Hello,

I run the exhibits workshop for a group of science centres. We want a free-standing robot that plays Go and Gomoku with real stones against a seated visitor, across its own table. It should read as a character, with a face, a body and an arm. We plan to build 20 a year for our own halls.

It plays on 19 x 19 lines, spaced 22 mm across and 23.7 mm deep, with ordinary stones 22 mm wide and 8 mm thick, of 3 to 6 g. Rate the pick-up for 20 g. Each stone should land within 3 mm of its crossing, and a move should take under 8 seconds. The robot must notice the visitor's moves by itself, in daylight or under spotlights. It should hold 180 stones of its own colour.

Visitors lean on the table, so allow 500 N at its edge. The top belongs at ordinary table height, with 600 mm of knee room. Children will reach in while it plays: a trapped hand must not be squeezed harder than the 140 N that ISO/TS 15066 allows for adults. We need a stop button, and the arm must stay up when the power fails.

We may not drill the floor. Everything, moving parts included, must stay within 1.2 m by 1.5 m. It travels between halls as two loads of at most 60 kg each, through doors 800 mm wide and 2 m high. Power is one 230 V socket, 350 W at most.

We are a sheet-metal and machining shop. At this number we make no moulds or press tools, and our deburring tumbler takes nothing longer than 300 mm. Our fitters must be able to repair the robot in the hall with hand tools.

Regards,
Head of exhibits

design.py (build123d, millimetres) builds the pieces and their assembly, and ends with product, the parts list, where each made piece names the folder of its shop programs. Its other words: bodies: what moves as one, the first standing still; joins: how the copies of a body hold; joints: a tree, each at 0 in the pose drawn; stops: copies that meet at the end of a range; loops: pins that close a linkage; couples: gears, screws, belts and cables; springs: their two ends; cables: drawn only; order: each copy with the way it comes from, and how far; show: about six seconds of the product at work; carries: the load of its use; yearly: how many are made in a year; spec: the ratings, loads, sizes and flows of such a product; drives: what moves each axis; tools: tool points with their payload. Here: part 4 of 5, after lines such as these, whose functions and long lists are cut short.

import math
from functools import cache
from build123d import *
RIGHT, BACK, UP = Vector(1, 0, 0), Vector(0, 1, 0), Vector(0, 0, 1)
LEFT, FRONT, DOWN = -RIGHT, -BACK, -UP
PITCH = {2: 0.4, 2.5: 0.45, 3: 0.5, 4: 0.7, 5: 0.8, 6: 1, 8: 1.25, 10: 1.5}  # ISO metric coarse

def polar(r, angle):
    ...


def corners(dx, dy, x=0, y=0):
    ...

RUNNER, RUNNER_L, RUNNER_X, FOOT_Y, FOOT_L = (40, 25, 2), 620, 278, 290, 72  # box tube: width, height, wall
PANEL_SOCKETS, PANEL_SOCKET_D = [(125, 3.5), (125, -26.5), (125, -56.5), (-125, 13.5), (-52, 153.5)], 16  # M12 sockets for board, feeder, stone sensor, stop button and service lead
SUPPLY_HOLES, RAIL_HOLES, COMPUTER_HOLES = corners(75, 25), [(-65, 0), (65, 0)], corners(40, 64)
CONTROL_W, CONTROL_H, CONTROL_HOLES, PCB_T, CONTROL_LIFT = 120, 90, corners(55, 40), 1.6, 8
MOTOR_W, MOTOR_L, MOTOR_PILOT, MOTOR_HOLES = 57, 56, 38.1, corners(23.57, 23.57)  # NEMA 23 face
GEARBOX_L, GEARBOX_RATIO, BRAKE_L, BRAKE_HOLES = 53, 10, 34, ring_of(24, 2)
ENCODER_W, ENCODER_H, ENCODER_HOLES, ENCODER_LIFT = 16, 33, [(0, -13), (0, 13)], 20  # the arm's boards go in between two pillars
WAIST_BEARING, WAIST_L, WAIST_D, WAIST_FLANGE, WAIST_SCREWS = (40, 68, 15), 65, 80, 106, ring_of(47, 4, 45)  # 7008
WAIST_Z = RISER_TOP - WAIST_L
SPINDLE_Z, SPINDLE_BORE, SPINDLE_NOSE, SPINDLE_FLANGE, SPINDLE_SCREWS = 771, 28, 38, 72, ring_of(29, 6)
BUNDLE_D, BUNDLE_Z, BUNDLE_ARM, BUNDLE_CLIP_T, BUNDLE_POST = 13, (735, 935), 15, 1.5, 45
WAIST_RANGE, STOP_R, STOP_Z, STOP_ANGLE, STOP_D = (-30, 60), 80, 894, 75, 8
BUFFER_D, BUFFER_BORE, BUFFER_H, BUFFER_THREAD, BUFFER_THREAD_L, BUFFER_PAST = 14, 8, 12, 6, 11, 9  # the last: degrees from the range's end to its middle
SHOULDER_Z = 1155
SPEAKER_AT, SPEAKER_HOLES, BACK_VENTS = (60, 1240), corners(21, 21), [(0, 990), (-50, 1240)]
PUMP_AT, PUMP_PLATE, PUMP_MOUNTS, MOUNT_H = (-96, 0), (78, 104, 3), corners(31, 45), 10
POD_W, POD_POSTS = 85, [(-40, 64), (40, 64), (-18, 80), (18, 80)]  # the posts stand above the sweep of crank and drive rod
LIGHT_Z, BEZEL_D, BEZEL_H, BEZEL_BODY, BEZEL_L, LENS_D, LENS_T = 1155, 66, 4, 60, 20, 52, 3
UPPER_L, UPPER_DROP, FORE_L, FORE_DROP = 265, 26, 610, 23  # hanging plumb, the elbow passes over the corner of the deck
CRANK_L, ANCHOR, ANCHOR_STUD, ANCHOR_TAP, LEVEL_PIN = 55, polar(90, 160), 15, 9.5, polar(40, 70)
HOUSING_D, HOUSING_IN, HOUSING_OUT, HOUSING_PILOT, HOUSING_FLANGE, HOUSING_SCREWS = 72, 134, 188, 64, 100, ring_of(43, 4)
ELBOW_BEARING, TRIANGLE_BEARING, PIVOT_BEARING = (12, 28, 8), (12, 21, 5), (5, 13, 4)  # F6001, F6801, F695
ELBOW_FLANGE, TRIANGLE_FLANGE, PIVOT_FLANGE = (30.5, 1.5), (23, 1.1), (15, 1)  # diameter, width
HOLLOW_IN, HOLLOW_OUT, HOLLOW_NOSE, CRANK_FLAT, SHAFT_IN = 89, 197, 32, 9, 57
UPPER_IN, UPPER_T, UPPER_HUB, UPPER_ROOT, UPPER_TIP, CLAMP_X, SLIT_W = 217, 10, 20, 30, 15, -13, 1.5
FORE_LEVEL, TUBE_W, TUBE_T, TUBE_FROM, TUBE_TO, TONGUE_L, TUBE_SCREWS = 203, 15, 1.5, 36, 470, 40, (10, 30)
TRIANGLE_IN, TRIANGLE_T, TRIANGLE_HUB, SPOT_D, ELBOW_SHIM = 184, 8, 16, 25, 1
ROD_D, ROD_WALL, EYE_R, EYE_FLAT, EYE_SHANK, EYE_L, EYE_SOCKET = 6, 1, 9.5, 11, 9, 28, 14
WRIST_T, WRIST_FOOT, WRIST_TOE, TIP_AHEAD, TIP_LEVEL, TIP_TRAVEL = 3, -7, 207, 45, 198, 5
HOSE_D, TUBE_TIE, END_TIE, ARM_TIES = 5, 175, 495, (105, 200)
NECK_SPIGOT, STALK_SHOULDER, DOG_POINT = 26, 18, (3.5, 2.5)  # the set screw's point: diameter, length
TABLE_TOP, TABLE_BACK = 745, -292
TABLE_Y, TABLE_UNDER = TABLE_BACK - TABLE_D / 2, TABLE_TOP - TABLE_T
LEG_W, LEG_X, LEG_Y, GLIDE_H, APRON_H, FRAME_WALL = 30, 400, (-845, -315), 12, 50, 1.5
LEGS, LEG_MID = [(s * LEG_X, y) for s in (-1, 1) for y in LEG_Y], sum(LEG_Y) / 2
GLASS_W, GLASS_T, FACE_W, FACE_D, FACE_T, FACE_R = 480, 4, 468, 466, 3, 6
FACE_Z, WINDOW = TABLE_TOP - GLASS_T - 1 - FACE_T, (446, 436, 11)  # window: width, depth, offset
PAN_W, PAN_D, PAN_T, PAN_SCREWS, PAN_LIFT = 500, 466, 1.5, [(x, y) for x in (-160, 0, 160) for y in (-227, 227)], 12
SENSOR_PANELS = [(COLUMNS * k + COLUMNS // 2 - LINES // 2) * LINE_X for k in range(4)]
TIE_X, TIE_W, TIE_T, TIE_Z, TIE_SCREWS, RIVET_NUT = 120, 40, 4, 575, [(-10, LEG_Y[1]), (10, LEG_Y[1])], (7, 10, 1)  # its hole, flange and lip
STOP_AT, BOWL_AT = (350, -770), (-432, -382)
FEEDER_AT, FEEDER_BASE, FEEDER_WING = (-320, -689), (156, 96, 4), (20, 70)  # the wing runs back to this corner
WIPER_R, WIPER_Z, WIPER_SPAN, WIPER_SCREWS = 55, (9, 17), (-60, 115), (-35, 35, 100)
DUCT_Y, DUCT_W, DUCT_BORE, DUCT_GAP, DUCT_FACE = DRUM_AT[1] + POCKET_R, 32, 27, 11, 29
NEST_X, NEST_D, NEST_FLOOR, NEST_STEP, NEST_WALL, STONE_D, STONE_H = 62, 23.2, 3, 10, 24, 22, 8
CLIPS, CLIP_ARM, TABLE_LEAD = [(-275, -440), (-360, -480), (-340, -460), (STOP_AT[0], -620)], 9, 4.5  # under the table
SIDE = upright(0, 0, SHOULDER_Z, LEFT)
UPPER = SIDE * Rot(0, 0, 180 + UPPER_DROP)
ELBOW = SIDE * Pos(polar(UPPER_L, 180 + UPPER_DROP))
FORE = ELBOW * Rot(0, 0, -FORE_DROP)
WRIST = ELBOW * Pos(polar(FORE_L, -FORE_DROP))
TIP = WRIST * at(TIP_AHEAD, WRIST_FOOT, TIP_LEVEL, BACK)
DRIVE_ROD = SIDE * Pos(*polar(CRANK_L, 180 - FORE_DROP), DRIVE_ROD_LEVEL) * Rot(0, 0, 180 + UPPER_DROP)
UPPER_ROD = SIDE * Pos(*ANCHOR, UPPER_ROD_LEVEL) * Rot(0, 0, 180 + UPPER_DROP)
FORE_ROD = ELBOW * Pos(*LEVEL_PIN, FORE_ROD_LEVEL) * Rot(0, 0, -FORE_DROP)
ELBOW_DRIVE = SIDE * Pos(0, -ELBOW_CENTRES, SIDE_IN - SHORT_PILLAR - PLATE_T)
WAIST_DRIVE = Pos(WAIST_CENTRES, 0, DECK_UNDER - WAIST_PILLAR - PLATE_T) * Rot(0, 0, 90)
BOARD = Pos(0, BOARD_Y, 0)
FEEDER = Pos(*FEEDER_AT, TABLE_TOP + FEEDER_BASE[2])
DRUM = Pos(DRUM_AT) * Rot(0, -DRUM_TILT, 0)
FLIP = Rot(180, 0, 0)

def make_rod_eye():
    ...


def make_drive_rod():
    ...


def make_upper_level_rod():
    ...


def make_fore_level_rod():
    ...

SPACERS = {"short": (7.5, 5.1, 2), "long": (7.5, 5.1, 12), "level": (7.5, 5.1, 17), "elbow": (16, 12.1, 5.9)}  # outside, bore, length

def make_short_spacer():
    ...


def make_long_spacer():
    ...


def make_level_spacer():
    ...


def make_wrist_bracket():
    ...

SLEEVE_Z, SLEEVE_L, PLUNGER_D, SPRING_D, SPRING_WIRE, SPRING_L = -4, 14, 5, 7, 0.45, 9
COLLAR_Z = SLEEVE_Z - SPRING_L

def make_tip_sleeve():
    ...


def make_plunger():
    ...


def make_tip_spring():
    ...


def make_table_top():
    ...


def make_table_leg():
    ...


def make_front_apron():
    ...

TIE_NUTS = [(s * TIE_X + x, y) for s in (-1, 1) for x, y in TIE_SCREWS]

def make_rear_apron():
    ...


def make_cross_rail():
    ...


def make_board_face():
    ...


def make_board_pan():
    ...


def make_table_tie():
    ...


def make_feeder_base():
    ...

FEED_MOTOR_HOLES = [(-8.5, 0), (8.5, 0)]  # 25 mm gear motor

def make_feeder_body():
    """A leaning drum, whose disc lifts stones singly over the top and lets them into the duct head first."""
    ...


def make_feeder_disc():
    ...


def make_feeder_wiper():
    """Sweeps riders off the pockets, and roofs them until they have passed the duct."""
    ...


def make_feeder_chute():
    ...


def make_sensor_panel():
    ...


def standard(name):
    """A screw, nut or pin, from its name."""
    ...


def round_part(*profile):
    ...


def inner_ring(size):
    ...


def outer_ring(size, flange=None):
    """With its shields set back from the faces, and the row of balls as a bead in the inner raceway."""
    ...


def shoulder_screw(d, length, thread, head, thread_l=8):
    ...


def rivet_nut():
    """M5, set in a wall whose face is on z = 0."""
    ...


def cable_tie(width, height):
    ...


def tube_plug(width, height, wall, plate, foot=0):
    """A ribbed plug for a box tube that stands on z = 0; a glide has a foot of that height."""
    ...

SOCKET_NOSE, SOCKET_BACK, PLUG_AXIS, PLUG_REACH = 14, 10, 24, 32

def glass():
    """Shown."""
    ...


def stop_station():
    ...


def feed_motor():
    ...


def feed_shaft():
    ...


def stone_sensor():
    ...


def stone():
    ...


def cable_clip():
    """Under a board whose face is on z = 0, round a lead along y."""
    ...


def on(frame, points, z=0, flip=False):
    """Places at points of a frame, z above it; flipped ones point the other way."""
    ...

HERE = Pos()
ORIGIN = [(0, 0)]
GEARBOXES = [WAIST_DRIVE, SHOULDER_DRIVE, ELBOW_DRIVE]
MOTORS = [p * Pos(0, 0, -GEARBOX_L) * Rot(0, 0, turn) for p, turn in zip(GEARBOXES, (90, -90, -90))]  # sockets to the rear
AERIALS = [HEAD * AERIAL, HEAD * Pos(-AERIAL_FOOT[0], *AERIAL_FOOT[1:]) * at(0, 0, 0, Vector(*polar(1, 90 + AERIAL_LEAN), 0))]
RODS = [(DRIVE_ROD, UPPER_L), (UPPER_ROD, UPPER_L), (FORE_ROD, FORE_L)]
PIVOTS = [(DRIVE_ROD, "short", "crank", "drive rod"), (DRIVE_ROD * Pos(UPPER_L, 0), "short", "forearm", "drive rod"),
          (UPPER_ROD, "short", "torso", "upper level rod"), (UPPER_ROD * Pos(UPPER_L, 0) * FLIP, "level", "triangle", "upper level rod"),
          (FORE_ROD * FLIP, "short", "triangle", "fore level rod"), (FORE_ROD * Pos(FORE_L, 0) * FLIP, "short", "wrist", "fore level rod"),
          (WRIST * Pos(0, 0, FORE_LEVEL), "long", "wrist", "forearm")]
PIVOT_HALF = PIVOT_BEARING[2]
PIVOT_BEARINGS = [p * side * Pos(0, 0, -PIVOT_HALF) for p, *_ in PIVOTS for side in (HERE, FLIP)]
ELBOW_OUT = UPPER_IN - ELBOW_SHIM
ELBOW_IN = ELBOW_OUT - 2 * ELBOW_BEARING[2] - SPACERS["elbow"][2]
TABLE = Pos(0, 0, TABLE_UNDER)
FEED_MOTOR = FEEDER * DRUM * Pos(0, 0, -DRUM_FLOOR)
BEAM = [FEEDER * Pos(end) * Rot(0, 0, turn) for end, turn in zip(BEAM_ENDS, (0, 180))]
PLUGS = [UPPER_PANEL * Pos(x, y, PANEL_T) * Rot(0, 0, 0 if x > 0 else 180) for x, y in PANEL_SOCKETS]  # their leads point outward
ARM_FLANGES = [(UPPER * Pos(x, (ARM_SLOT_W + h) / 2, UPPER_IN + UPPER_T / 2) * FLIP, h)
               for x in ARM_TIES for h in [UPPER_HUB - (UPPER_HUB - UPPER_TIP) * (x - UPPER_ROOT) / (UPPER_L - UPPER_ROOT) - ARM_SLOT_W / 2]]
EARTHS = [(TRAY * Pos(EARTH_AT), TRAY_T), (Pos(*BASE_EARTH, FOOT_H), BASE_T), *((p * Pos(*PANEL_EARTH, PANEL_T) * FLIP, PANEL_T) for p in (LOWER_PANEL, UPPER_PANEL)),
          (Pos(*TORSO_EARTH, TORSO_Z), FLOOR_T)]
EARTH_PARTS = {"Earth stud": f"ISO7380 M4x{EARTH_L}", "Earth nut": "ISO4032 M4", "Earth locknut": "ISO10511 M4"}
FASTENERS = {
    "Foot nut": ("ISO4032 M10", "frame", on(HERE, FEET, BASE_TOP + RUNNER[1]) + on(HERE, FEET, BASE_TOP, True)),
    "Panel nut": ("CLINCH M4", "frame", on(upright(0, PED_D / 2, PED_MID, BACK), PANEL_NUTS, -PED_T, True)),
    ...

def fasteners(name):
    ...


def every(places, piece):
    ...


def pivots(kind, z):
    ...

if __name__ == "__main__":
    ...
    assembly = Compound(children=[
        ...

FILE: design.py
        ARM_FLANGES[1][0] * cable_tie(UPPER_T, ARM_FLANGES[1][1]),  # Elbow hose tie-1
        FORE * Pos(TUBE_TIE, 0, FORE_LEVEL) * FLIP * cable_tie(TUBE_W, TUBE_W),  # Upper hose tie-1
        FORE * Pos(END_TIE, 0, FORE_LEVEL) * cable_tie(EYE_SHANK, 10),  # Lower hose tie-1
        DRIVE_ROD * make_drive_rod(),  # Drive rod-1
        UPPER_ROD * make_upper_level_rod(),  # Upper level rod-1
        FORE_ROD * make_fore_level_rod(),  # Fore level rod-1
        *every([p * end for p, span in RODS for end in (HERE, Pos(span, 0) * Rot(0, 0, 180))], make_rod_eye()),  # Rod eye
        *every(PIVOT_BEARINGS, outer_ring(PIVOT_BEARING, PIVOT_FLANGE)),  # Pivot bearing outer
        *every(PIVOT_BEARINGS, inner_ring(PIVOT_BEARING)),  # Pivot bearing inner
        *every(pivots("short", -PIVOT_HALF - SPACERS["short"][2]), make_short_spacer()),  # Short spacer
        *every(pivots("long", -PIVOT_HALF - SPACERS["long"][2]), make_long_spacer()),  # Long spacer
        *every(pivots("level", -PIVOT_HALF - SPACERS["level"][2]), make_level_spacer()),  # Level spacer
        *every(pivots("short", PIVOT_HALF), shoulder_screw(5, 10, 4, 9)),  # Short pivot screw
        *every(pivots("long", PIVOT_HALF), shoulder_screw(5, 20, 4, 9)),  # Long pivot screw
        *every(pivots("level", PIVOT_HALF), shoulder_screw(5, 25, 4, 9)),  # Level pivot screw
        WRIST * Pos(0, 0, TRIANGLE_IN) * make_wrist_bracket(),  # Wrist bracket-1
        TIP * Pos(0, 0, SLEEVE_Z) * make_tip_sleeve(),  # Tip sleeve-1
        TIP * make_plunger(),  # Plunger-1
        TIP * Pos(0, 0, COLLAR_Z) * make_tip_spring(),  # Tip spring-1
        TIP * Pos(0, 0, COLLAR_Z - 2) * round_part((4, 0), (8, 0), (8, -4), (10, -7), (8.8, -7), (2, -5), (2, -4), (4, -4)),  # Suction cup-1
        TABLE * make_table_top(),  # Table top-1
        *every(on(HERE, LEGS, GLIDE_H), make_table_leg()),  # Table leg
        *every(on(HERE, LEGS, GLIDE_H), tube_plug(LEG_W, LEG_W, FRAME_WALL, 4, GLIDE_H)),  # Table glide
        TABLE * Pos(0, LEG_Y[0]) * make_front_apron(),  # Front apron-1
        TABLE * Pos(0, LEG_Y[1]) * make_rear_apron(),  # Rear apron-1
        *every([TABLE * Pos(s * LEG_X, LEG_MID) * Rot(0, 0, 90) for s in (-1, 1)], make_cross_rail()),  # Cross rail
        *every(on(TABLE, TIE_NUTS, -APRON_H, True), rivet_nut()),  # Rivet nut
        *every(on(HERE, [(s * TIE_X, 0) for s in (-1, 1)]), make_table_tie()),  # Table tie
        *every(on(TABLE, CLIPS), cable_clip()),  # Cable clip
        BOARD * Pos(0, 0, TABLE_UNDER - PAN_T) * make_board_pan(),  # Board pan-1
        *every(on(BOARD, [(x, 0) for x in SENSOR_PANELS], TABLE_UNDER - PAN_T + PAN_LIFT), make_sensor_panel()),  # Sensor panel
        BOARD * Pos(0, 0, FACE_Z) * make_board_face(),  # Board face-1
        BOARD * Pos(0, 0, TABLE_TOP - GLASS_T) * glass(),  # Glass-1
        Pos(*STOP_AT, TABLE_TOP) * stop_station(),  # Stop station-1
        Pos(STOP_AT[0], STOP_AT[1] + 18, TABLE_TOP + 36) * round_part((0, 0), (22.2, 0), (22.2, 22), (40, 22), (40, 28), (30, 34), (0, 36)),  # Stop button-1
        Pos(*BOWL_AT, TABLE_TOP) * round_part((0, 0), (106, 0), (122, 7), (130, 24), (128, 52), (122, 52), (124, 24), (117, 9), (104, 3), (0, 3)),  # Bowl-1
        FEEDER * Pos(0, 0, -FEEDER_BASE[2]) * make_feeder_base(),  # Feeder base-1
        FEEDER * make_feeder_body(),  # Feeder body-1
        FEEDER * make_feeder_chute(),  # Feeder chute-1
        FEEDER * DRUM * Pos(0, 0, 0.3) * make_feeder_disc(),  # Feeder disc-1
        FEEDER * DRUM * make_feeder_wiper(),  # Feeder wiper-1
        FEED_MOTOR * feed_motor(),  # Feed motor-1
        FEED_MOTOR * feed_shaft(),  # Feed motor shaft-1
        BEAM[0] * stone_sensor(),  # Stone sensor-1
        BEAM[1] * stone_sensor(),  # Stone lamp-1
        FEEDER * Pos(NEST_X, DUCT_Y, NEST_FLOOR) * stone(),  # Stone-1
        *fasteners("Foot nut"),  # Foot nut
        *fasteners("Panel nut"),  # Panel nut
        *fasteners("Tie nut"),  # Tie nut
        *fasteners("Panel screw"),  # Panel screw
        *fasteners("Socket nut"),  # Socket nut
        *fasteners("Fan screw"),  # Fan screw
        *fasteners("Tray screw"),  # Tray screw
        *fasteners("Supply screw"),  # Supply screw
        *fasteners("Driver screw"),  # Driver screw
        *fasteners("Computer screw"),  # Computer screw
        *fasteners("DIN rail screw"),  # DIN rail screw
        *every([p * FLIP for p, _ in EARTHS], standard(EARTH_PARTS["Earth stud"])),  # Earth stud
        *every([p * Pos(0, 0, t) for p, t in EARTHS], standard(EARTH_PARTS["Earth nut"])),  # Earth nut
        *every([p * Pos(0, 0, t + 3.2) for p, t in EARTHS], round_part((4.3, 0), (8, 0), (8, 0.8), (4.3, 0.8))),  # Earth lug
        *every([p * Pos(0, 0, t + 4) for p, t in EARTHS], standard(EARTH_PARTS["Earth locknut"])),  # Earth locknut
        *fasteners("Controller screw"),  # Controller screw
        *fasteners("Riser bolt"),  # Riser bolt
        *fasteners("Waist housing screw"),  # Waist housing screw
        *fasteners("Deck screw"),  # Deck screw
        *fasteners("Waist plate screw"),  # Waist plate screw
        *fasteners("Waist motor screw"),  # Waist motor screw
        *fasteners("Waist gearbox screw"),  # Waist gearbox screw
        *fasteners("Waist brake screw"),  # Waist brake screw
        *fasteners("Waist pinion screw"),  # Waist pinion screw
        *fasteners("Waist pulley screw"),  # Waist pulley screw
        *fasteners("Bracket screw"),  # Bracket screw
        *fasteners("Waist encoder screw"),  # Waist encoder screw
        *fasteners("Lower clip screw"),  # Lower clip screw
        *fasteners("Upper clip screw"),  # Upper clip screw
        *fasteners("Harness screw"),  # Harness screw
        *fasteners("Spindle screw"),  # Spindle screw
        *fasteners("Stop pin"),  # Stop pin
        *fasteners("Floor bolt"),  # Floor bolt
        *fasteners("Low rail bolt"),  # Low rail bolt
        *fasteners("High rail bolt"),  # High rail bolt
        *fasteners("Rail screw"),  # Rail screw
        *fasteners("Pillar screw"),  # Pillar screw
        *fasteners("Gearbox plate screw"),  # Gearbox plate screw
        *fasteners("Drive plate screw"),  # Drive plate screw
        *fasteners("Gearbox screw"),  # Gearbox screw
        *fasteners("Motor screw"),  # Motor screw
        *fasteners("Brake screw"),  # Brake screw
        *fasteners("Elbow pinion screw"),  # Elbow pinion screw
        *fasteners("Elbow pulley screw"),  # Elbow pulley screw
        *fasteners("Ring hub screw"),  # Ring hub screw
        *fasteners("Housing screw"),  # Housing screw
        *fasteners("Sensor plate screw"),  # Sensor plate screw
        *fasteners("Encoder screw"),  # Encoder screw
        *fasteners("Torso controller screw"),  # Torso controller screw
        *fasteners("Pump plate screw"),  # Pump plate screw
        *fasteners("Pump screw"),  # Pump screw
        *fasteners("Lamp screw"),  # Lamp screw
        *fasteners("Skin screw"),  # Skin screw
        *fasteners("Pod screw"),  # Pod screw
        *fasteners("Back screw"),  # Back screw
        *fasteners("Speaker screw"),  # Speaker screw
        *fasteners("Neck pin"),  # Neck pin
        *fasteners("Neck nut"),  # Neck nut
        *fasteners("Eye nut"),  # Eye nut
        *fasteners("Camera screw"),  # Camera screw
        *fasteners("Eye screw"),  # Eye screw
        *fasteners("Antenna insert"),  # Antenna insert
        *fasteners("Anchor nut"),  # Anchor nut
        *fasteners("Crank screw"),  # Crank screw
        *fasteners("Clamp screw"),  # Clamp screw
        *fasteners("Bearer screw"),  # Bearer screw
        *fasteners("Cover screw"),  # Cover screw
        *fasteners("Tube screw"),  # Tube screw
        *fasteners("Wrist nut"),  # Wrist nut
        *fasteners("Sleeve nut"),  # Sleeve nut
        *fasteners("Plunger clip"),  # Plunger clip
        *fasteners("Apron screw"),  # Apron screw
        *fasteners("Pan screw"),  # Pan screw
        *fasteners("Tie screw"),  # Tie screw
        *fasteners("Clip screw"),  # Clip screw
        *fasteners("Tie bolt"),  # Tie bolt
        *fasteners("Pan post"),  # Pan post
        *fasteners("Sensor panel screw"),  # Sensor panel screw
        *fasteners("Face screw"),  # Face screw
        *fasteners("Table screw"),  # Table screw
        *fasteners("Feeder screw"),  # Feeder screw
        *fasteners("Feeder insert"),  # Feeder insert
        *fasteners("Feeder body screw"),  # Feeder body screw
        *fasteners("Wiper screw"),  # Wiper screw
        *fasteners("Feed motor screw"),  # Feed motor screw
    ])


# ================================================================ product
def copies(name, *numbers):
    return [f"{name}-{n}" for n in numbers or (1,)]


def count(name, n):
    return copies(name, *range(1, n + 1))


def ones(*names):
    return [f"{name}-1" for name in names]


def all_of(name):
    return count(name, len(FASTENERS[name][2]))


def pairs(firsts, seconds, how):
    """Joins of each copy to its partner, or to the one partner of all."""
    return [[a, b, how] for a, b in zip(firsts, seconds * len(firsts) if len(seconds) == 1 else seconds)]


def point(place, x=0, y=0, z=0):
    return [round(v, 3) + 0 for v in (place * Pos(x, y, z)).position]


def way_of(place, way=UP):
    return [round(v, 5) + 0 for v in (place * Pos(way)).position - place.position]


def put(names, way=None, travel=0):
    names = [names] if isinstance(names, str) else names
    return {"put": names, "from": list(way), "travel": travel} if way else {"put": names}


def through(names, *moves):
    return {"put": [names] if isinstance(names, str) else names, "path": [list(m) for m in moves]}


def group(name, *steps):
    return {"group": name, "steps": flat(steps)}


def flat(steps):
    return [s for step in steps for s in (step if isinstance(step, list) else [step])]


def drive_in(name, *numbers):
    """Steps for fasteners: each comes along its own axis."""
    size, _, places = FASTENERS[name]
    sign, ways = -1 if size.startswith("STANDOFF") else 1, {}
    for n in numbers or range(1, len(places) + 1):
        ways.setdefault(tuple(way_of(places[n - 1], UP * sign)), []).append(f"{name}-{n}")
    return [put(names, way, round(standard(size).bounding_box().size.Z) + 6) for way, names in ways.items()]


def bearing(name, n):
    return [f"{name} outer-{n}", f"{name} inner-{n}"]


def threads(d, points, z0, z1, male=False, pitch=None):
    return [{"male": male, "d": d, "pitch": pitch or PITCH[d], "from": [x, y, z0], "to": [x, y, z1]} for x, y in points]


def post_threads(d, length, stud):
    return threads(d, ORIGIN, 0, -stud, True) + threads(d, ORIGIN, length, length - 2 * d)


def hub_thread(d, z, bore, hub):
    return [{"male": False, "d": d, "pitch": PITCH[d], "from": [hub / 2, 0, z], "to": [bore / 2, 0, z]}]


YELLOW, BLACK, WHITE, SATIN = "#d2941a paint", "#16181a paint", "#e4e4dc paint", "aluminium"
STEEL, SHEET, ALU, SOFT_ALU, STAINLESS = "mild steel S235", "steel DC01", "aluminium 6061-T6", "aluminium 5052-H32", "stainless steel 303"
MADE = [(STEEL, BLACK, ["Base plate", "Runner", "Upright", "Deck", "Table tie"]),
        (STEEL, "light grey paint", ["Table leg", "Front apron", "Rear apron", "Cross rail"]),
        (SHEET, BLACK, ["Cabinet", "Upper panel", "Lower panel"]),
        (SOFT_ALU, BLACK, ["Board pan"]),
        (SHEET, YELLOW, ["Torso front", "Torso wall", "Shoulder wall", "Torso back", "Pod wall", "Pod end", "Hood wall", "Hood end"]),
        (SOFT_ALU, YELLOW, ["Shoulder cover", "Shoulder cover lid", "Arm cover", "Arm cover lid", "Elbow cover", "Elbow cover lid"]),
        (SOFT_ALU, SATIN, ["Tray", "Sensor bracket", "Sensor plate", "Harness bracket", "Packer", "Pump plate", "Wrist bracket"]),
        (ALU, "black anodised", ["Riser", "Turntable", "Shoulder housing", "Bezel", "Bezel nut", "Feeder base"]),
        (ALU, "dark grey anodised", ["Forearm tube", "Head bracket"]),
        (ALU, "grey anodised", ["Neck"]),
        (ALU, SATIN, ["Torso floor", "Neck plate", "Waist housing", "Drive plate", "Gearbox plate", "Long pillar", "Waist pillar", "Short pillar", "Shoulder plate", "Side plate", "Ring hub", "Crank",
                      "Upper arm", "Elbow triangle", "Forearm head", "Forearm end", "Rod eye", "Upper level rod", "Fore level rod", "Short bearer", "Long bearer"]),
        ("aluminium 6063-T6", SATIN, ["Rail"]),
        ("steel C45", "steel", ["Waist spindle", "Crank shaft", "Shoulder shaft"]),
        (STAINLESS, "stainless steel", ["Anchor post", "Short spacer", "Long spacer", "Level spacer", "Elbow spacer", "Plunger"]),
        ("stainless steel 304", "stainless steel", ["Drive rod", "Antenna", "Tip spring"]),
        ("brass C360", "nickel", ["Tip sleeve"]),
        ("acrylic", "#d5ecf5 plastic", ["Diffuser"]),
        ("acrylic", "#dcdad6 plastic", ["Nameplate"]),
        ("PA12", WHITE, ["Left eye", "Right eye", "Left eye back", "Right eye back"]),
        ("PA12", "black plastic", ["Feeder body", "Feeder disc", "Feeder wiper"]),
        ("resin", "clear", ["Feeder chute"]),
        ("MDF", "#d9dbd0 paint", ["Table top"]),
        ("plywood", "#c08f42 paint", ["Board face"]),
        ("FR4", "green plastic", ["Motion board", "Torso board", "Encoder board", "Lamp board", "Sensor panel"])]
PIECES = {name: {"folder": name.lower().replace(" ", "_"), "material": material, "finish": finish} for material, finish, names in MADE for name in names}
PIECES["Bezel"]["threads"] = threads(BEZEL_BODY, ORIGIN, -BEZEL_L, -3, True, 1.5)
PIECES["Bezel nut"]["threads"] = threads(BEZEL_BODY, ORIGIN, 0, 10, False, 1.5)
PIECES["Anchor post"]["threads"] = threads(6, ORIGIN, -ANCHOR_STUD, -2, True)
PIECES.update({name: {"bought": size} for name, (size, _, _) in FASTENERS.items()})
PIECES.update({name: {"bought": size} for name, size in EARTH_PARTS.items()})


def bought(names, what, material, finish, grams=None, **more):
    """One unit; where it has several parts, names and grams list them."""
    names, grams = ([names], [grams]) if isinstance(names, str) else (names, grams or [None] * len(names))
    for k, (name, g) in enumerate(zip(names, grams)):
        PIECES[name] = {"bought": what, "material": material, "finish": finish, **({"grams": g} if g else {}), **(more if k == 0 else {})}


bought("Foot", "levelling foot 40 x M10", "steel", "zinc steel", threads=threads(10, ORIGIN, FOOT_L, 12, True))
bought("Runner cap", "ribbed plug for box tube 40 x 25", "PA6", "black plastic")
bought("Table glide", "levelling glide for box tube 30 x 30", "PA6", "black plastic")
bought("Rivet nut", "blind rivet nut M5, flat head", "steel", "zinc steel", threads=threads(5, ORIGIN, RIVET_NUT[2], -9))
bought("Panel socket", "M12 panel socket with leads, 30 V 2 A, M16 x 1.5", "brass", "nickel", 15,
       threads=threads(PANEL_SOCKET_D, ORIGIN, 0, -SOCKET_BACK, True, 1.5) + threads(12, ORIGIN, SOCKET_NOSE, 4, True, 1))
bought("Lead plug", "angled M12 plug moulded on its lead, 30 V 2 A", "PVC", "black plastic", 12, threads=threads(12, ORIGIN, 5, SOCKET_NOSE, False, 1))
bought("Bundle clip", f"P-clip for a {BUNDLE_D} mm bundle", "PA6", "black plastic")
bought("Clip post", f"hex standoff M4 x {BUNDLE_POST}", "steel", "zinc steel", threads=post_threads(4, BUNDLE_POST, 6))
bought("Head screw", "set screw with dog point ISO 4028 M5 x 6", "steel", "blackened steel", threads=threads(5, ORIGIN, 6 - DOG_POINT[1], 0, True))
bought("Triangle spacer", "shim washer DIN 988 12 x 18 x 1", "steel", "steel")
bought("Grommet", "cable grommet 12 x 6, for 3 mm plate", "rubber", "black rubber")
bought("Hose bush", "cable grommet 9 x 6, for 6 mm plate", "rubber", "black rubber")
bought("Cable clip", "P-clip for 4.5 mm cable", "PA6", "black plastic")
bought("Earth lug", "ring terminal M4", "copper", "copper")
bought("Slot nut", "slot nut M6 for 8 mm slots", "steel", "zinc steel", threads=threads(6, ORIGIN, 1.2, 8.6))
bought("Fan", "fan 60 x 15, 12 V 1.2 W", "PBT", "black plastic", 30, threads=threads(4, corners(25, 25), 0, -15))
bought("Mains inlet", "IEC C14 inlet with two-pole switch and 4 A fuse, 250 V 10 A", "PA6", "black plastic", 35)
bought("Power supply", "enclosed power supply 230 V to 24 V 14.6 A 350 W", "aluminium", "aluminium", 760, threads=threads(4, SUPPLY_HOLES, 0, 5))
bought("Stepper driver", "stepper driver DM542, 20 to 50 V, 4.2 A peak", "aluminium", "black paint", 230)
bought("Computer", "fanless box computer 24 V 15 W", "aluminium", "dark grey paint", 550)
bought("DIN rail", "DIN rail 35 x 7.5 x 150", "steel", "zinc steel")
bought("Safety relay", "two-channel safety relay 24 V with three 8 A contacts, clip for DIN rail", "PA6", "yellow plastic", 190)
bought("Terminal block", "distribution terminal block 24 V with five fuses 5 x 20, one T6.3 A and four T2 A, clip for DIN rail", "PA6", "grey plastic", 110)
bought("Controller post", "hex standoff M3 x 8", "brass", "brass", threads=post_threads(3, CONTROL_LIFT, 5))
bought("Encoder post", "hex standoff M3 x 20", "brass", "brass", threads=post_threads(3, ENCODER_LIFT, 5))
bought("Pod post", "hex standoff M4 x 85", "steel", "zinc steel", threads=post_threads(4, POD_W, 7))
bought("Buffer", "polyurethane buffer sleeve 14 x 8 x 12, 90 Shore A", "rubber", "black rubber")
bought("Buffer screw", "low-head shoulder screw 8 x 12, M6", "steel", "blackened steel", threads=threads(BUFFER_THREAD, ORIGIN, -BUFFER_H, -BUFFER_H - BUFFER_THREAD_L, True))
for mount in ("Pump mount", "Antenna mount"):
    bought(mount, "rubber mount 10 x 10, M3 stud and thread", "rubber", "black rubber", 2, threads=threads(3, ORIGIN, 0, -5, True) + threads(3, ORIGIN, MOUNT_H, 5))
bought(["Waist bearing outer", "Waist bearing inner"], "angular contact ball bearing 7008-2RZ, 40 x 68 x 15", "steel", "steel", [125, 70])
bought(["Crank bearing outer", "Crank bearing inner"], "ball bearing 6907-2Z, 35 x 55 x 10", "steel", "steel", [48, 27])
bought(["Shaft bearing outer", "Shaft bearing inner"], "ball bearing 6001-2Z, 12 x 28 x 8", "steel", "steel", [15, 7])
bought(["Elbow bearing outer", "Elbow bearing inner"], "flanged ball bearing F6001-2Z, 12 x 28 x 8", "steel", "steel", [17, 7])
bought(["Triangle bearing outer", "Triangle bearing inner"], "flanged ball bearing F6801-2Z, 12 x 21 x 5", "steel", "steel", [4.5, 2.5])
bought(["Pivot bearing outer", "Pivot bearing inner"], "flanged ball bearing F695-2Z, 5 x 13 x 4", "steel", "steel", [2, 0.7])
bought("Waist locknut", "self-locking nut KMK 8, M40 x 1.5", "steel", "steel", threads=threads(40, ORIGIN, 0, 11, False, 1.5))
bought("Crank locknut", "self-locking nut KMK 7, M35 x 1.5", "steel", "steel", threads=threads(35, ORIGIN, 0, 9, False, 1.5))
bought("Waist magnet", "nonius encoder ring 60 x 38 x 6, 64 and 63 pole pairs of bonded ferrite on a carrier", "ferrite", "dark grey plastic", 36)
bought("Arm magnet", "nonius encoder ring 60 x 32 x 6, 64 and 63 pole pairs of bonded ferrite on a carrier", "ferrite", "dark grey plastic", 43)
bought("Waist pulley", "timing pulley HTD 5M, 60 teeth, 15 wide, no flanges, bore 38", "aluminium", "aluminium", threads=hub_thread(6, 13.5, SPINDLE_NOSE, 56))
bought("Waist pinion", "timing pulley HTD 5M, 30 teeth, 15 wide, bore 14 with keyway", "aluminium", "aluminium", threads=hub_thread(5, 12.5, 14, 30))
bought("Elbow pinion", "timing pulley HTD 5M, 36 teeth, 15 wide, bore 14 with keyway", "aluminium", "aluminium", threads=hub_thread(5, 14, 14, 30))
bought("Elbow pulley", "timing pulley HTD 5M, 36 teeth, 15 wide, no flanges, bore 32", "aluminium", "aluminium", threads=hub_thread(5, 13.75, HOLLOW_NOSE, 46))
bought("Waist belt", "timing belt HTD 450-5M-15", "rubber", "black rubber")
bought("Elbow belt", "timing belt HTD 350-5M-15", "rubber", "black rubber")
bought(["Motor stator", "Motor rotor"], "stepper motor NEMA 23, 57 x 56, 1.2 N m, 24 V 2.8 A, two shaft ends", "steel", "black paint", [520, 180], threads=threads(3, BRAKE_HOLES, -MOTOR_L, 8 - MOTOR_L))
bought(["Gearbox case", "Gearbox output", "Gearbox input"], "planetary gearbox 57, 10:1, 5 arcmin, 12 N m, with clamp collar", "steel", "steel", [480, 200, 70],
       threads=threads(4, MOTOR_HOLES, 0, -10) + threads(4, MOTOR_HOLES, -GEARBOX_L, 10 - GEARBOX_L))
bought(["Brake body", "Brake disc"], "power-off brake 57, 24 V 5 W, 1.5 N m, with clamp hub", "steel", "blackened steel", [310, 40])
bought("Coupling", "bellows coupling 40 x 41, 15 N m, clamp hubs, bores 14 and 12 with keyways", "aluminium", "aluminium")
bought("Key", "parallel key DIN 6885 A 4 x 4 x 10", "steel", "steel")
bought("Pump", "diaphragm vacuum pump 12 V 4 W, -55 kPa", "PA6", "grey plastic", 70)
bought("Valve", "three-way solenoid valve 12 V 2 W", "PA6", "black plastic", 25)
bought("Vacuum sensor", "pressure sensor 0 to -100 kPa, 5 V, in line", "PA6", "blue plastic", 10)
bought("Filter", "vacuum filter 10 um with M3 stud", "PC", "white plastic", 8, threads=threads(3, ORIGIN, 0, -4, True))
bought("Speaker", "speaker 50 mm, 8 ohm 2 W", "steel", "black paint", 50, threads=threads(3, SPEAKER_HOLES, 0, -4))
bought("Neck plug", "rubber blanking plug for a 10 mm hole", "rubber", "grey rubber")
bought("Eye pivot", "threaded tube M10 x 1 x 25", "steel", "zinc steel", threads=threads(10, ORIGIN, 9, 34, True, 1))
bought("Lead bush", "lead bush for M10 x 1 tube, bore 6", "PA6", "black plastic")
bought("Eye window", "smoked glass disc 31 x 2", "glass", "#1c211e plastic")
bought("Camera", "USB camera module 5 MP, 150 degree lens, 5 V 1 W", "FR4", "black plastic", 14)
bought("Elbow screw", "low-head shoulder screw 12 x 35, M10", "steel", "stainless steel", threads=threads(10, ORIGIN, -35, -43, True))
bought("Short pivot screw", "low-head shoulder screw 5 x 10, M4", "steel", "stainless steel", threads=threads(4, ORIGIN, -10, -18, True))
bought("Long pivot screw", "low-head shoulder screw 5 x 20, M4", "steel", "stainless steel", threads=threads(4, ORIGIN, -20, -28, True))
bought("Level pivot screw", "low-head shoulder screw 5 x 25, M4", "steel", "stainless steel", threads=threads(4, ORIGIN, -25, -33, True))
HOSE_TIES = ["Shoulder hose tie", "Elbow hose tie", "Upper hose tie", "Lower hose tie"]
for hose_tie, tie_length in zip(HOSE_TIES, (90, 75, 100, 80)):
    bought(hose_tie, f"cable tie 2.5 x {tie_length}", "PA6", "black plastic", flexible=True)
bought("Service socket", "USB A socket moulded on its lead, 5 V", "PVC", "grey plastic")
bought("Suction cup", "suction cup 10, push-on", "silicone", "black rubber")
bought("Glass", "toughened glass 480 x 480 x 4", "glass", "clear")
bought(["Stop station", "Stop button"], "emergency stop station, latching, two break contacts, with reset button, 24 V 3 A", "PC", "yellow plastic", [150, 30])
PIECES["Stop button"]["finish"] = "red plastic"
bought("Bowl", "stone bowl 130", "melamine", "#4d8a76 plastic", prop=True)
bought("Stone", "Go stone 22 x 8", "glass", "white plastic", 5, prop=True)
bought(["Feed motor", "Feed motor shaft"], "gear motor 25 mm, 24 V 0.15 A, 16 rpm, 0.4 N m", "steel", "zinc steel", [90, None], threads=threads(3, FEED_MOTOR_HOLES, 0, -6))
bought(["Stone sensor", "Stone lamp"], "through-beam light sensor 5 V, receiver and sender", "ABS", "black plastic", [4, 4])

# ---------------------------------------------------------------- what moves as one
COVERS = ones("Shoulder cover", "Shoulder cover lid", "Arm cover", "Arm cover lid", "Elbow cover", "Elbow cover lid")
BODIES = {
    "frame": ones("Base plate"),
    "torso": [*ones("Waist spindle", "Waist locknut", "Turntable", "Waist magnet", "Waist pulley", "Torso floor", "Shoulder plate", "Side plate", "Neck plate", "Elbow belt", "Sensor plate",
                    "Pump plate", "Pump", "Valve", "Vacuum sensor", "Filter", "Torso front", "Shoulder wall", "Torso wall", "Torso back", "Speaker", "Pod end", "Hood wall", "Hood end", "Bezel",
                    "Bezel nut", "Diffuser", "Lamp board", "Neck", "Neck plug", "Head bracket", "Left eye", "Right eye", "Left eye back", "Right eye back", "Shoulder housing", "Anchor post",
                    "Hose bush", "Gearbox plate", "Packer", "Harness bracket", "Head screw"),
              *(c for name in ("Waist bearing inner", "Pod wall", "Eye pivot", "Lead bush", "Eye window", "Camera", "Antenna", "Crank bearing outer") for c in count(name, 2)),
              *(c for name in ("Gearbox case", "Brake body", "Motor stator", "Encoder board") for c in copies(name, 2, 3)), *count("Rail", 4), *count("Short pillar", 4), *count("Pump mount", 4),
              *count("Pod post", 8), *count("Long pillar", 4), *copies("Controller post", 5, 6, 7, 8), *copies("Encoder post", 3, 4, 5, 6), "Torso board-1", "Drive plate-2", "Bundle clip-2",
              *count("Slot nut", 8), *count("Antenna mount", 2), *copies("Grommet", 2, 3), *(f"Earth {part}-{len(EARTHS)}" for part in ("stud", "nut", "lug", "locknut"))],
    **{f"{axis} rotor": [f"{part}-{n}" for part in ("Motor rotor", "Gearbox input", "Brake disc")] for n, axis in enumerate(("waist", "shoulder", "elbow"), 1)},
    "waist gear": ones("Gearbox output", "Waist pinion"),
    "elbow gear": ["Gearbox output-3", "Elbow pinion-1"],
    "crank": [*ones("Crank shaft", "Crank locknut", "Elbow pulley", "Crank"), "Arm magnet-2", *count("Crank bearing inner", 2), *count("Shaft bearing outer", 2)],
    "upper arm": ["Gearbox output-2", *ones("Coupling", "Shoulder shaft", "Ring hub", "Arm magnet", "Upper arm", "Short bearer", "Elbow screw", "Elbow spacer", *HOSE_TIES[:2]), *COVERS,
                  *(c for name in ("Key", "Shaft bearing inner", "Long bearer", "Triangle spacer", "Elbow bearing inner", "Triangle bearing inner") for c in count(name, 2))],
    "forearm": [*ones("Forearm head", "Forearm tube", "Forearm end", *HOSE_TIES[2:]), *copies("Elbow bearing outer", 1, 2)],
    "triangle": ["Elbow triangle-1", *count("Triangle bearing outer", 2)],
    "drive rod": ["Drive rod-1", *copies("Rod eye", 1, 2)],
    "upper level rod": ["Upper level rod-1", *copies("Rod eye", 3, 4)],
    "fore level rod": ["Fore level rod-1", *copies("Rod eye", 5, 6)],
    "wrist": ones("Wrist bracket", "Tip sleeve", "Tip spring"),
    "plunger": ones("Plunger", "Suction cup"),
    "feeder disc": ones("Feeder disc", "Feed motor shaft"),
}
EYES = [*count("Rod eye", 6), "Forearm end-1"]
PINS = [[f"{kind.title()} {part}-{[p[1] for p in PIVOTS[:k + 1]].count(kind)}" for part in ("spacer", "pivot screw")] for k, (_, kind, _, _) in enumerate(PIVOTS)]
for k, (_, _, pin_body, eye_body) in enumerate(PIVOTS):
    BODIES[pin_body] += PINS[k] + copies("Pivot bearing inner", 2 * k + 1, 2 * k + 2)
    BODIES[eye_body] += copies("Pivot bearing outer", 2 * k + 1, 2 * k + 2)
for fastener, (_, carrier, _) in FASTENERS.items():
    BODIES[carrier] += all_of(fastener)

# Set screws, pivot screws, buffer screws and all screws in moving links go in with thread-locker.
JOINS = [
    # MIG on pedestal and table frame, TIG and ground flush on torso, pods and covers; the free edges of these weldments are dressed to 0.3 with the seams, before painting
    *pairs([*count("Upright", 2), *count("Runner", 2), "Cabinet-1"], ["Base plate-1"], "weld"), *pairs([*count("Upright", 2), "Deck-1"], ["Cabinet-1"], "weld"),
    *pairs(ones("Front apron", "Rear apron") * 2, count("Table leg", 4), "weld"), *pairs(copies("Cross rail", 1, 1, 2, 2), count("Table leg", 4), "weld"),
    *pairs(count("Runner cap", 4), copies("Runner", 1, 1, 2, 2), "press"), *pairs(count("Table glide", 4), count("Table leg", 4), "press"), *pairs(count("Rivet nut", 4), ["Rear apron-1"], "crimp"),
    *pairs(ones("Shoulder wall", "Torso wall"), ["Torso front-1"], "weld"), *pairs(count("Pod wall", 2), ["Pod end-1"], "weld"), ["Hood wall-1", "Hood end-1", "weld"],
    *pairs(COVERS[1::2], COVERS[::2], "weld"), *pairs(ones("Shoulder cover", "Elbow cover"), ["Arm cover-1"], "weld"),
    *pairs(all_of("Panel nut") + all_of("Tie nut"), ["Cabinet-1"], "press"), *pairs(all_of("Pan post"), ["Board pan-1"], "press"),
    *pairs([*count("Grommet", 3), "Hose bush-1"], ones("Sensor bracket", "Sensor plate", "Sensor plate", "Shoulder plate"), "snap"), ["Mains inlet-1", "Lower panel-1", "snap"],
    *pairs(ones("Safety relay", "Terminal block"), ["DIN rail-1"], "clamp"),  # they snap on with their own spring clips
    *pairs(count("Waist bearing outer", 2), ["Waist housing-1"], "press"), *pairs(count("Waist bearing inner", 2), ["Waist spindle-1"], "press"),
    *pairs(count("Crank bearing outer", 2), ["Shoulder housing-1"], "press"), *pairs(count("Crank bearing inner", 2) + count("Shaft bearing outer", 2), ["Crank shaft-1"], "press"),
    *pairs(count("Shaft bearing inner", 2) + count("Key", 2), ["Shoulder shaft-1"], "press"),
    *pairs(count("Elbow bearing outer", 2), ["Forearm head-1"], "press"), *pairs(count("Triangle bearing outer", 2), ["Elbow triangle-1"], "press"),
    *pairs(count("Pivot bearing outer", 14), [e for e in EYES for _ in range(2)], "press"),
    *pairs(count("Gearbox input", 3), count("Motor rotor", 3), "clamp"), *pairs(count("Brake disc", 3), count("Motor rotor", 3), "clamp"),
    *pairs(["Gearbox output-2", "Shoulder shaft-1"], ["Coupling-1"], "clamp"), ["Upper arm-1", "Shoulder shaft-1", "clamp"],
    *pairs(["Waist magnet-1", *count("Arm magnet", 2)], ones("Waist pulley", "Ring hub", "Elbow pulley"), "glue"),  # each ring comes off with its hub
    *pairs(count("Rod eye", 6), [r for r in ones("Drive rod", "Upper level rod", "Fore level rod") for _ in range(2)], "glue"),
    *pairs(ones("Forearm head", "Forearm end"), ["Forearm tube-1"], "glue"),
    ["Nameplate-1", "Cabinet-1", "glue"], ["Diffuser-1", "Bezel-1", "glue"], *pairs(count("Eye window", 2), ones("Left eye", "Right eye"), "glue"),
    *pairs(all_of("Antenna insert"), ones("Left eye", "Right eye"), "press"), ["Stop pin-1", "Turntable-1", "press"], ["Neck pin-1", "Neck plate-1", "press"], ["Neck plug-1", "Neck-1", "press"],
    *pairs(count("Lead bush", 2), count("Eye pivot", 2), "press"),
    *pairs(ones(*HOSE_TIES), ones("Upper arm", "Upper arm", "Forearm tube", "Forearm end"), "tie"), ["Suction cup-1", "Plunger-1", "press"], ["Plunger clip-1", "Plunger-1", "snap"],
    *pairs(all_of("Feeder insert"), ["Feeder body-1"], "press"), ["Feeder disc-1", "Feed motor shaft-1", "glue"], *pairs(ones("Glass", "Bowl"), ["Table top-1"], "rests"), ["Stone-1", "Feeder chute-1", "rests"],
]


def hinge(name, base, moves, place, span=None, **more):
    return {"name": name, "type": "hinge", "on": base, "moves": moves, "at": point(place), "axis": way_of(place), **({"range": list(span)} if span else {}), **more}


INNER_ANGLE, INNER_RANGE = UPPER_DROP + FORE_DROP, (25, 155)  # between upper arm and forearm

HANGING = 45  # the shoulder's angle at which the elbow has all of that range
# Shoulder and crank share the one range of the angle between the links; the controller keeps to it, and keeps the forearm off the table. Here each has it at one pose of the other
JOINTS = [
    hinge("waist", "frame", "torso", Pos(0, 0, WAIST_Z + WAIST_L / 2), WAIST_RANGE),
    hinge("shoulder", "torso", "upper arm", SIDE * Pos(0, 0, HOLLOW_OUT - 4), [a - INNER_ANGLE for a in INNER_RANGE]),
    hinge("elbow crank", "torso", "crank", SIDE * Pos(0, 0, HOUSING_OUT - 5), [INNER_ANGLE + HANGING - a for a in INNER_RANGE[::-1]], after={"shoulder": HANGING}),
    hinge("elbow", "upper arm", "forearm", ELBOW * Pos(0, 0, (ELBOW_IN + ELBOW_OUT) / 2)),
    hinge("wrist", "forearm", "wrist", WRIST * Pos(0, 0, FORE_LEVEL)),
    hinge("triangle", "upper arm", "triangle", ELBOW * Pos(0, 0, TRIANGLE_IN + TRIANGLE_T / 2)),
    hinge("drive rod", "crank", "drive rod", DRIVE_ROD),
    hinge("upper level rod", "torso", "upper level rod", UPPER_ROD),
    hinge("fore level rod", "triangle", "fore level rod", FORE_ROD),
    {"name": "plunger", "type": "slide", "on": "wrist", "moves": "plunger", "at": point(TIP), "axis": list(UP), "range": [0, TIP_TRAVEL]},
    hinge("waist gear", "frame", "waist gear", WAIST_DRIVE),
    hinge("waist rotor", "frame", "waist rotor", MOTORS[0]),
    hinge("shoulder rotor", "torso", "shoulder rotor", MOTORS[1]),
    hinge("elbow gear", "torso", "elbow gear", ELBOW_DRIVE),
    hinge("elbow rotor", "torso", "elbow rotor", MOTORS[2]),
    hinge("feeder", "frame", "feeder disc", FEED_MOTOR),
]
LOOPS = [{"between": [rod_body, end_body], "at": point(place, span), "axis": list(LEFT)}
         for (place, span), rod_body, end_body in zip(RODS, ("drive rod", "upper level rod", "fore level rod"), ("forearm", "triangle", "wrist"))]
COUPLES = [
    {"follows": "waist gear", "drive": "waist", "between": ones("Waist pinion", "Waist pulley"), "belt": "Waist belt-1"},
    {"follows": "elbow gear", "drive": "elbow crank", "between": ones("Elbow pinion", "Elbow pulley"), "belt": "Elbow belt-1"},
    *({"follows": f"{axis} rotor", "drive": output, "ratio": GEARBOX_RATIO, "between": [f"Gearbox input-{n}", f"Gearbox output-{n}"], "unit": True}
      for n, (axis, output) in enumerate((("waist", "waist gear"), ("shoulder", "shoulder"), ("elbow", "elbow gear")), 1)),
]
# At 2.8 A the steppers hold 1.2 N m, give about 1 N m at the 100 rpm that the arm's run at, and are rated at 0.6.
# The waist's is set to 1.4 A, for half of that through 20 : 1. It sees 0.4 kg m2 as 23 times its own inertia, and a full step is 1.3 mm at the far corner.
DRIVES = [
    {"joint": "waist", "by": ones("Motor stator", "Motor rotor"), "rated": 5, "peak": 10, "speed": 60, "brake": True},
    {"joint": "shoulder", "by": ["Motor stator-2", "Motor rotor-2"], "rated": 6, "peak": 11, "speed": 60, "brake": True},
    {"joint": "elbow crank", "by": ["Motor stator-3", "Motor rotor-3"], "rated": 4, "peak": 10, "speed": 60, "brake": True},
    {"joint": "feeder", "by": ones("Feed motor", "Feed motor shaft"), "rated": 0.4, "peak": 0.8, "speed": 96, "brake": False},
]


# ---------------------------------------------------------------- order of assembly
def with_bearings(k):
    """The pair of bearings of pivot k, pressed in from both sides."""
    return [put(bearing("Pivot bearing", n), way_of(PIVOT_BEARINGS[n - 1], DOWN), 10) for n in (2 * k + 1, 2 * k + 2)]


def rod_group(k, name):
    along = Vector(way_of(RODS[k][0], RIGHT))
    return group(name, put(f"{name.capitalize()}-1"), put(EYES[2 * k], -along, 20), put(EYES[2 * k + 1], along, 20), with_bearings(2 * k), with_bearings(2 * k + 1))


def pin(k):
    return put(PINS[k][1], way_of(PIVOTS[k][0]), 35)


def drive_unit(n, plate, screws, output, pillars, plate_screws):
    """Motor, gearbox and brake n on their plate; screws: the steps that fix the motor, the brake and the gearbox."""
    out = Vector(way_of(GEARBOXES[n - 1]))
    return group(f"drive {n}", put([f"Motor stator-{n}", f"Motor rotor-{n}"]), put([f"Gearbox {part}-{n}" for part in ("case", "output", "input")], out, 30), screws[0],
                 put([f"Brake body-{n}", f"Brake disc-{n}"], -out, 30), screws[1], put(plate, out, 40), screws[2], output, put(pillars, out, 20), drive_in(plate_screws))


def arm_screws(k):
    four = range(4 * k + 1, 4 * k + 5)
    return [drive_in("Motor screw", *four), drive_in("Brake screw", 2 * k + 1, 2 * k + 2), drive_in("Gearbox screw", *four)]


def rail_steps(rails, nuts, way):
    return [put(rails, way, 20), put(copies("Slot nut", *nuts[:2]), LEFT, 100), put(copies("Slot nut", *nuts[2:]), RIGHT, 100)]


def earth_stud(n):
    place = EARTHS[n - 1][0]
    return [put(f"Earth stud-{n}", way_of(place, DOWN), 26), *(put(f"Earth {part}-{n}", way_of(place), 22) for part in ("nut", "lug", "locknut"))]


def eye_steps(n, side, out):
    first = range(4 * n - 3, 4 * n + 1)
    return [group(side, put(f"{side}-1"), put(f"Eye window-{n}", FRONT, 10), drive_in("Antenna insert", n), put(f"Camera-{n}", BACK, 90), drive_in("Camera screw", *first)),
            put(f"Eye pivot-{n}", out, 30), put(f"Lead bush-{n}", out, 30), put(f"@{side}", out, 30), through(f"Eye nut-{n}", out * 9, BACK * 70), put(f"{side} back-1", BACK, 10), *drive_in("Eye screw", 2 * n - 1, 2 * n),
            put(f"Antenna mount-{n}", way_of(AERIALS[n - 1]), 25), put(f"Antenna-{n}", way_of(AERIALS[n - 1]), 20)]


DRUM_UP = Vector(way_of(FEED_MOTOR))
ORDER = flat([
    put("Base plate-1"), put(count("Upright", 2) + count("Runner", 2), UP, 20),
    group("cabinet", put("Cabinet-1"), drive_in("Panel nut"), drive_in("Tie nut")), put("@cabinet", UP, 700), put("Deck-1", UP, 20),
    put(copies("Runner cap", 1, 3), FRONT, 15), put(copies("Runner cap", 2, 4), BACK, 15),
    group("feet", put(count("Foot", 4)), put(copies("Foot nut", 5, 6, 7, 8), UP, 55)), put("@feet", DOWN, 50), drive_in("Foot nut", 1, 2, 3, 4), earth_stud(2), put("Nameplate-1", FRONT, 10),
    drive_unit(1, "Drive plate-1", [drive_in(f"Waist {part} screw") for part in ("motor", "brake", "gearbox")], [put("Waist pinion-1", UP, 35), *drive_in("Waist pinion screw")],
               count("Waist pillar", 4), "Waist plate screw"),
    through("@drive 1", DOWN * 2, LEFT * 30, BACK * 150), drive_in("Deck screw"),
    group("waist", put("Waist housing-1"), put(bearing("Waist bearing", 1), DOWN, 20), put(bearing("Waist bearing", 2), UP, 20), put("Riser-1", UP, 45), drive_in("Waist housing screw"),
          put("Waist spindle-1", UP, 120), put("Waist locknut-1", DOWN, 55), group("waist pulley", put("Waist pulley-1"), put("Waist magnet-1", UP, 10)), put("@waist pulley", DOWN, 40),
          drive_in("Waist pulley screw"), put(count("Buffer", 2), UP, 15), put(count("Buffer screw", 2), UP, 30), put("Turntable-1", UP, 20), drive_in("Spindle screw"), drive_in("Stop pin")),
    put("@waist", UP, 120), drive_in("Riser bolt"),
    {"put": ["Waist belt-1"], "in_place": "wound"},  # endless: it hangs on the pinion, the drive is slid 9 inward, the plain pulley drops through it, and the drive is drawn back
    group("waist encoder", put("Sensor bracket-1"), put("Grommet-1", LEFT, 10), put(count("Encoder post", 2), RIGHT, 10), put("Encoder board-1", RIGHT, 10), drive_in("Waist encoder screw"),
          put("Clip post-1", RIGHT, 10), put("Bundle clip-1", RIGHT, 10), drive_in("Lower clip screw")),
    through("@waist encoder", LEFT * 40, BACK * 120), drive_in("Bracket screw"),
    group("tray", put("Tray-1"), put(["Power supply-1", "Computer-1", "DIN rail-1", *count("Stepper driver", 3), *count("Controller post", 4)], BACK, 20),
          *map(drive_in, ("Supply screw", "Computer screw", "DIN rail screw", "Driver screw")), put("Motion board-1", BACK, 10), drive_in("Controller screw"),
          put("Terminal block-1", RIGHT, 100), put("Safety relay-1", LEFT, 60), earth_stud(1)),
    put("@tray", BACK, 150), drive_in("Tray screw"),
    group("floor", put("Torso floor-1"), earth_stud(5), rail_steps(copies("Rail", 1, 2), range(1, 5), UP), drive_in("Low rail bolt")),
    put("@floor", UP, 20), drive_in("Floor bolt"), put(count("Pump mount", 4), UP, 10),
    group("harness", put("Harness bracket-1"), put("Bundle clip-2", RIGHT, 10), drive_in("Upper clip screw")), put("@harness", UP, 20), drive_in("Harness screw"),
    group("pump", put("Pump plate-1"), put(ones("Pump", "Valve", "Vacuum sensor"), UP, 10), drive_in("Pump screw"), put("Filter-1", UP, 45)), put("@pump", UP, 20), drive_in("Pump plate screw"),
    drive_unit(2, "Gearbox plate-1", arm_screws(0), put("Coupling-1", LEFT, 30), count("Long pillar", 4), "Gearbox plate screw"),
    drive_unit(3, "Drive plate-2", arm_screws(1), [put("Elbow pinion-1", LEFT, 35), *drive_in("Elbow pinion screw")], count("Short pillar", 4), "Drive plate screw"),
    group("shoulder plate", put("Shoulder plate-1"), put("Hose bush-1", RIGHT, 10), put("@drive 3", RIGHT, 20), put("@drive 2", RIGHT, 80), drive_in("Pillar screw")), put("@shoulder plate", UP, 60), drive_in("Rail screw", 1, 2),
    group("side plate", put("Side plate-1"), put(copies("Controller post", 5, 6, 7, 8), LEFT, 10), put("Torso board-1", LEFT, 10), drive_in("Torso controller screw")),
    put("@side plate", RIGHT, 30), drive_in("Rail screw", 5, 6),
    group("yoke", put("Neck plate-1"), rail_steps(copies("Rail", 3, 4), range(5, 9), DOWN), drive_in("High rail bolt")), put("@yoke", UP, 50), drive_in("Rail screw", 3, 4, 7, 8),
    group("shell", put("Torso front-1"), put("Shoulder wall-1", LEFT, 10), put("Torso wall-1", RIGHT, 10), put("Bezel-1", FRONT, 30), put("Bezel nut-1", BACK, 200), put("Diffuser-1", FRONT, 10),
          put("Lamp board-1", BACK, 200), drive_in("Lamp screw")),
    put("@shell", FRONT, 210), put("Packer-1", BACK, 190), drive_in("Skin screw"), put(count("Pod post", 4), LEFT, 15), put(copies("Pod post", 5, 6, 7, 8), RIGHT, 15),
    group("cartridge", put("Crank shaft-1"),
          group("housing", put("Shoulder housing-1"), put(bearing("Crank bearing", 1), RIGHT, 15), put(bearing("Crank bearing", 2), LEFT, 15)), put("@housing", RIGHT, 110),
          put("Crank locknut-1", RIGHT, 50), group("elbow pulley", put("Elbow pulley-1"), put("Arm magnet-2", LEFT, 10)), put("@elbow pulley", RIGHT, 45), drive_in("Elbow pulley screw"),
          # The outboard bearing is pressed on by its inner ring and in by its outer ring; the inboard one by both rings at once.
          group("shoulder shaft", put("Shoulder shaft-1"), put(bearing("Shaft bearing", 2), RIGHT, 150)), put("@shoulder shaft", LEFT, 150), put(bearing("Shaft bearing", 1), RIGHT, 45),
          group("ring hub", put("Ring hub-1"), put("Arm magnet-1", RIGHT, 20)), put("@ring hub", RIGHT, 40), drive_in("Ring hub screw"),
          put(count("Key", 2), way_of(UPPER, RIGHT), 10)),
    put("@cartridge", LEFT, 100), drive_in("Housing screw"),
    {"put": ["Elbow belt-1"], "in_place": "wound"},  # endless: it hangs on the pinion, the drive is slid 9 up, rings and plain pulley pass through it, and the drive is drawn back
    group("encoders", put("Sensor plate-1"), put(copies("Grommet", 2, 3), BACK, 10), put(copies("Encoder post", 3, 4, 5, 6), FRONT, 10), put(copies("Encoder board", 2, 3), FRONT, 10), drive_in("Encoder screw")),
    put("@encoders", BACK, 80), drive_in("Sensor plate screw"),
    put("Crank-1", LEFT, 40), drive_in("Crank screw"), put("Anchor post-1", LEFT, 20), drive_in("Anchor nut"),
    group("upper arm", put("Upper arm-1"), put(["Short bearer-1", *count("Long bearer", 2)], LEFT, 10), drive_in("Bearer screw")), put("@upper arm", LEFT, 20), drive_in("Clamp screw"),
    group("forearm", put("Forearm tube-1"), put("Forearm head-1", way_of(FORE, LEFT), 50), put("Forearm end-1", way_of(FORE, RIGHT), 50), drive_in("Tube screw"),
          put(bearing("Elbow bearing", 1), RIGHT, 10), put("Elbow spacer-1", LEFT, 25), put(bearing("Elbow bearing", 2), LEFT, 10), with_bearings(6)),
    group("triangle", put("Elbow triangle-1"), put(bearing("Triangle bearing", 1), RIGHT, 10), put(bearing("Triangle bearing", 2), LEFT, 10)),
    group("elbow", put("Elbow screw-1"), put("@triangle", LEFT, 50), put("Triangle spacer-1", LEFT, 40), put("@forearm", LEFT, 40), put("Triangle spacer-2", LEFT, 20)), put("@elbow", RIGHT, 12),
    rod_group(0, "drive rod"), put([PINS[0][0], PINS[1][0]], LEFT, 30), put("@drive rod", LEFT, 45), pin(0), pin(1),
    rod_group(1, "upper level rod"), put(PINS[2][0], LEFT, 15), put(PINS[3][0], RIGHT, 15), put("@upper level rod", way_of(UPPER, FRONT), 40), pin(2), pin(3),
    group("wrist", put("Wrist bracket-1"), put("Tip sleeve-1", UP, 20), drive_in("Sleeve nut"), put("Tip spring-1", DOWN, 15), put("Plunger-1", DOWN, 45),
          put("Plunger clip-1", way_of(TIP, LEFT), 10), put("Suction cup-1", DOWN, 10)),
    put(PINS[6][0], RIGHT, 15), put("@wrist", RIGHT, 30), pin(6), drive_in("Wrist nut", 2),
    rod_group(2, "fore level rod"), put([PINS[4][0], PINS[5][0]], RIGHT, 10), put("@fore level rod", RIGHT, 8), pin(4), pin(5), drive_in("Wrist nut", 1),
    {"put": ones(*HOSE_TIES), "in_place": "tied"},
    drive_in("Neck pin"), put("Neck-1", UP, 25), through("Neck nut-1", DOWN * 45, BACK * 130), put("Head bracket-1", UP, 25), put("Head screw-1", BACK, 12), put("Neck plug-1", UP, 10),
    eye_steps(1, "Left eye", RIGHT), eye_steps(2, "Right eye", LEFT),
    group("pod", put("Pod end-1"), put(count("Pod wall", 2)[:1], LEFT, 10), put("Pod wall-2", LEFT, 10)), put("@pod", RIGHT, 95),
    group("hood", put("Hood end-1"), put("Hood wall-1", RIGHT, 10)), put("@hood", LEFT, 95), drive_in("Pod screw"),
    group("covers", put("Arm cover-1"), put("Arm cover lid-1", LEFT, 100), put("Shoulder cover-1", way_of(UPPER, LEFT), 10), put("Shoulder cover lid-1", LEFT, 60),
          put("Elbow cover-1", way_of(UPPER, BACK), 10), put("Elbow cover lid-1", LEFT, 10)), put("@covers", LEFT, 40), drive_in("Cover screw"),
    group("back", put("Torso back-1"), put("Speaker-1", FRONT, 10), drive_in("Speaker screw")), put("@back", BACK, 30), drive_in("Back screw"),
    group("upper panel", put("Upper panel-1"), put("Fan-1", FRONT, 10), drive_in("Fan screw"), put(count("Panel socket", len(PLUGS)), BACK, 15), drive_in("Socket nut"), earth_stud(4)), put("@upper panel", BACK, 25),
    group("lower panel", put("Lower panel-1"), put("Mains inlet-1", BACK, 35), earth_stud(3)), put("@lower panel", BACK, 35),
    drive_in("Panel screw"), put(count("Lead plug", len(PLUGS)), BACK, 15),  # the table's leads unplug here; for service a panel is drawn back, and its leads are unplugged inside
    put("Service socket-1", BACK, 20),  # only its lead holds it
    group("pan", put("Board pan-1"), drive_in("Pan post"), put(count("Sensor panel", 4), UP, 10), drive_in("Sensor panel screw")),
    group("drum", put("Feeder body-1"), drive_in("Feeder insert"), put(ones("Feed motor", "Feed motor shaft"), -DRUM_UP, 30), drive_in("Feed motor screw"), put("Feeder disc-1", DRUM_UP, 150),
          through("Feeder wiper-1", Vector(way_of(FEED_MOTOR, Vector(polar(-3, sum(WIPER_SPAN) / 2)))), DRUM_UP * 150), drive_in("Wiper screw")),
    group("feeder", put("Feeder base-1"), put("Feeder chute-1", UP, 30), put(ones("Stone sensor", "Stone lamp"), UP, 30), drive_in("Feeder screw"), put("@drum", UP, 10), drive_in("Feeder body screw")),
    group("table frame", put("Rear apron-1"), put(copies("Table leg", 2, 4), UP, 20), put(count("Cross rail", 2), FRONT, 20), put(copies("Table leg", 1, 3), FRONT, 20), put("Front apron-1", UP, 60),
          put(count("Table glide", 4) + count("Rivet nut", 4), DOWN, 15)),
    group("table", put("Table top-1"), put("@pan", DOWN, 25), drive_in("Pan screw"), put("@table frame", DOWN, 10), put(all_of("Apron screw"), DOWN, 70), put(count("Table tie", 2), DOWN, 10), drive_in("Tie screw"),
          put(count("Cable clip", len(CLIPS)), DOWN, 10), drive_in("Clip screw"),
          put("Board face-1", UP, 20), drive_in("Face screw"), put("Glass-1", UP, 15), put("@feeder", UP, 10), put(ones("Stop station", "Stop button"), UP, 10), put(all_of("Table screw"), UP, 60)),
    put("@table", FRONT, 100), drive_in("Tie bolt"), put("Bowl-1", UP, 20), put("Stone-1", UP, 40),
])


def reach(x, y, z):
    """The drives' angles that put the cup at a point."""
    ahead = math.sqrt(x * x + y * y - TIP_LEVEL ** 2)
    r, drop = ahead - TIP_AHEAD, SHOULDER_Z - z + WRIST_FOOT + COLLAR_Z - 9
    span, dip = math.hypot(r, drop), math.atan2(drop, r)
    upper = dip + math.acos((UPPER_L ** 2 + span ** 2 - FORE_L ** 2) / (2 * UPPER_L * span))
    fore = dip - math.acos((FORE_L ** 2 + span ** 2 - UPPER_L ** 2) / (2 * FORE_L * span))
    angles = (math.degrees(math.atan2(x, -y) + math.atan2(TIP_LEVEL, ahead)), 180 - UPPER_DROP - math.degrees(upper), FORE_DROP - math.degrees(fore))
    return dict(zip(("waist", "shoulder", "elbow crank"), (round(a, 2) for a in angles)))
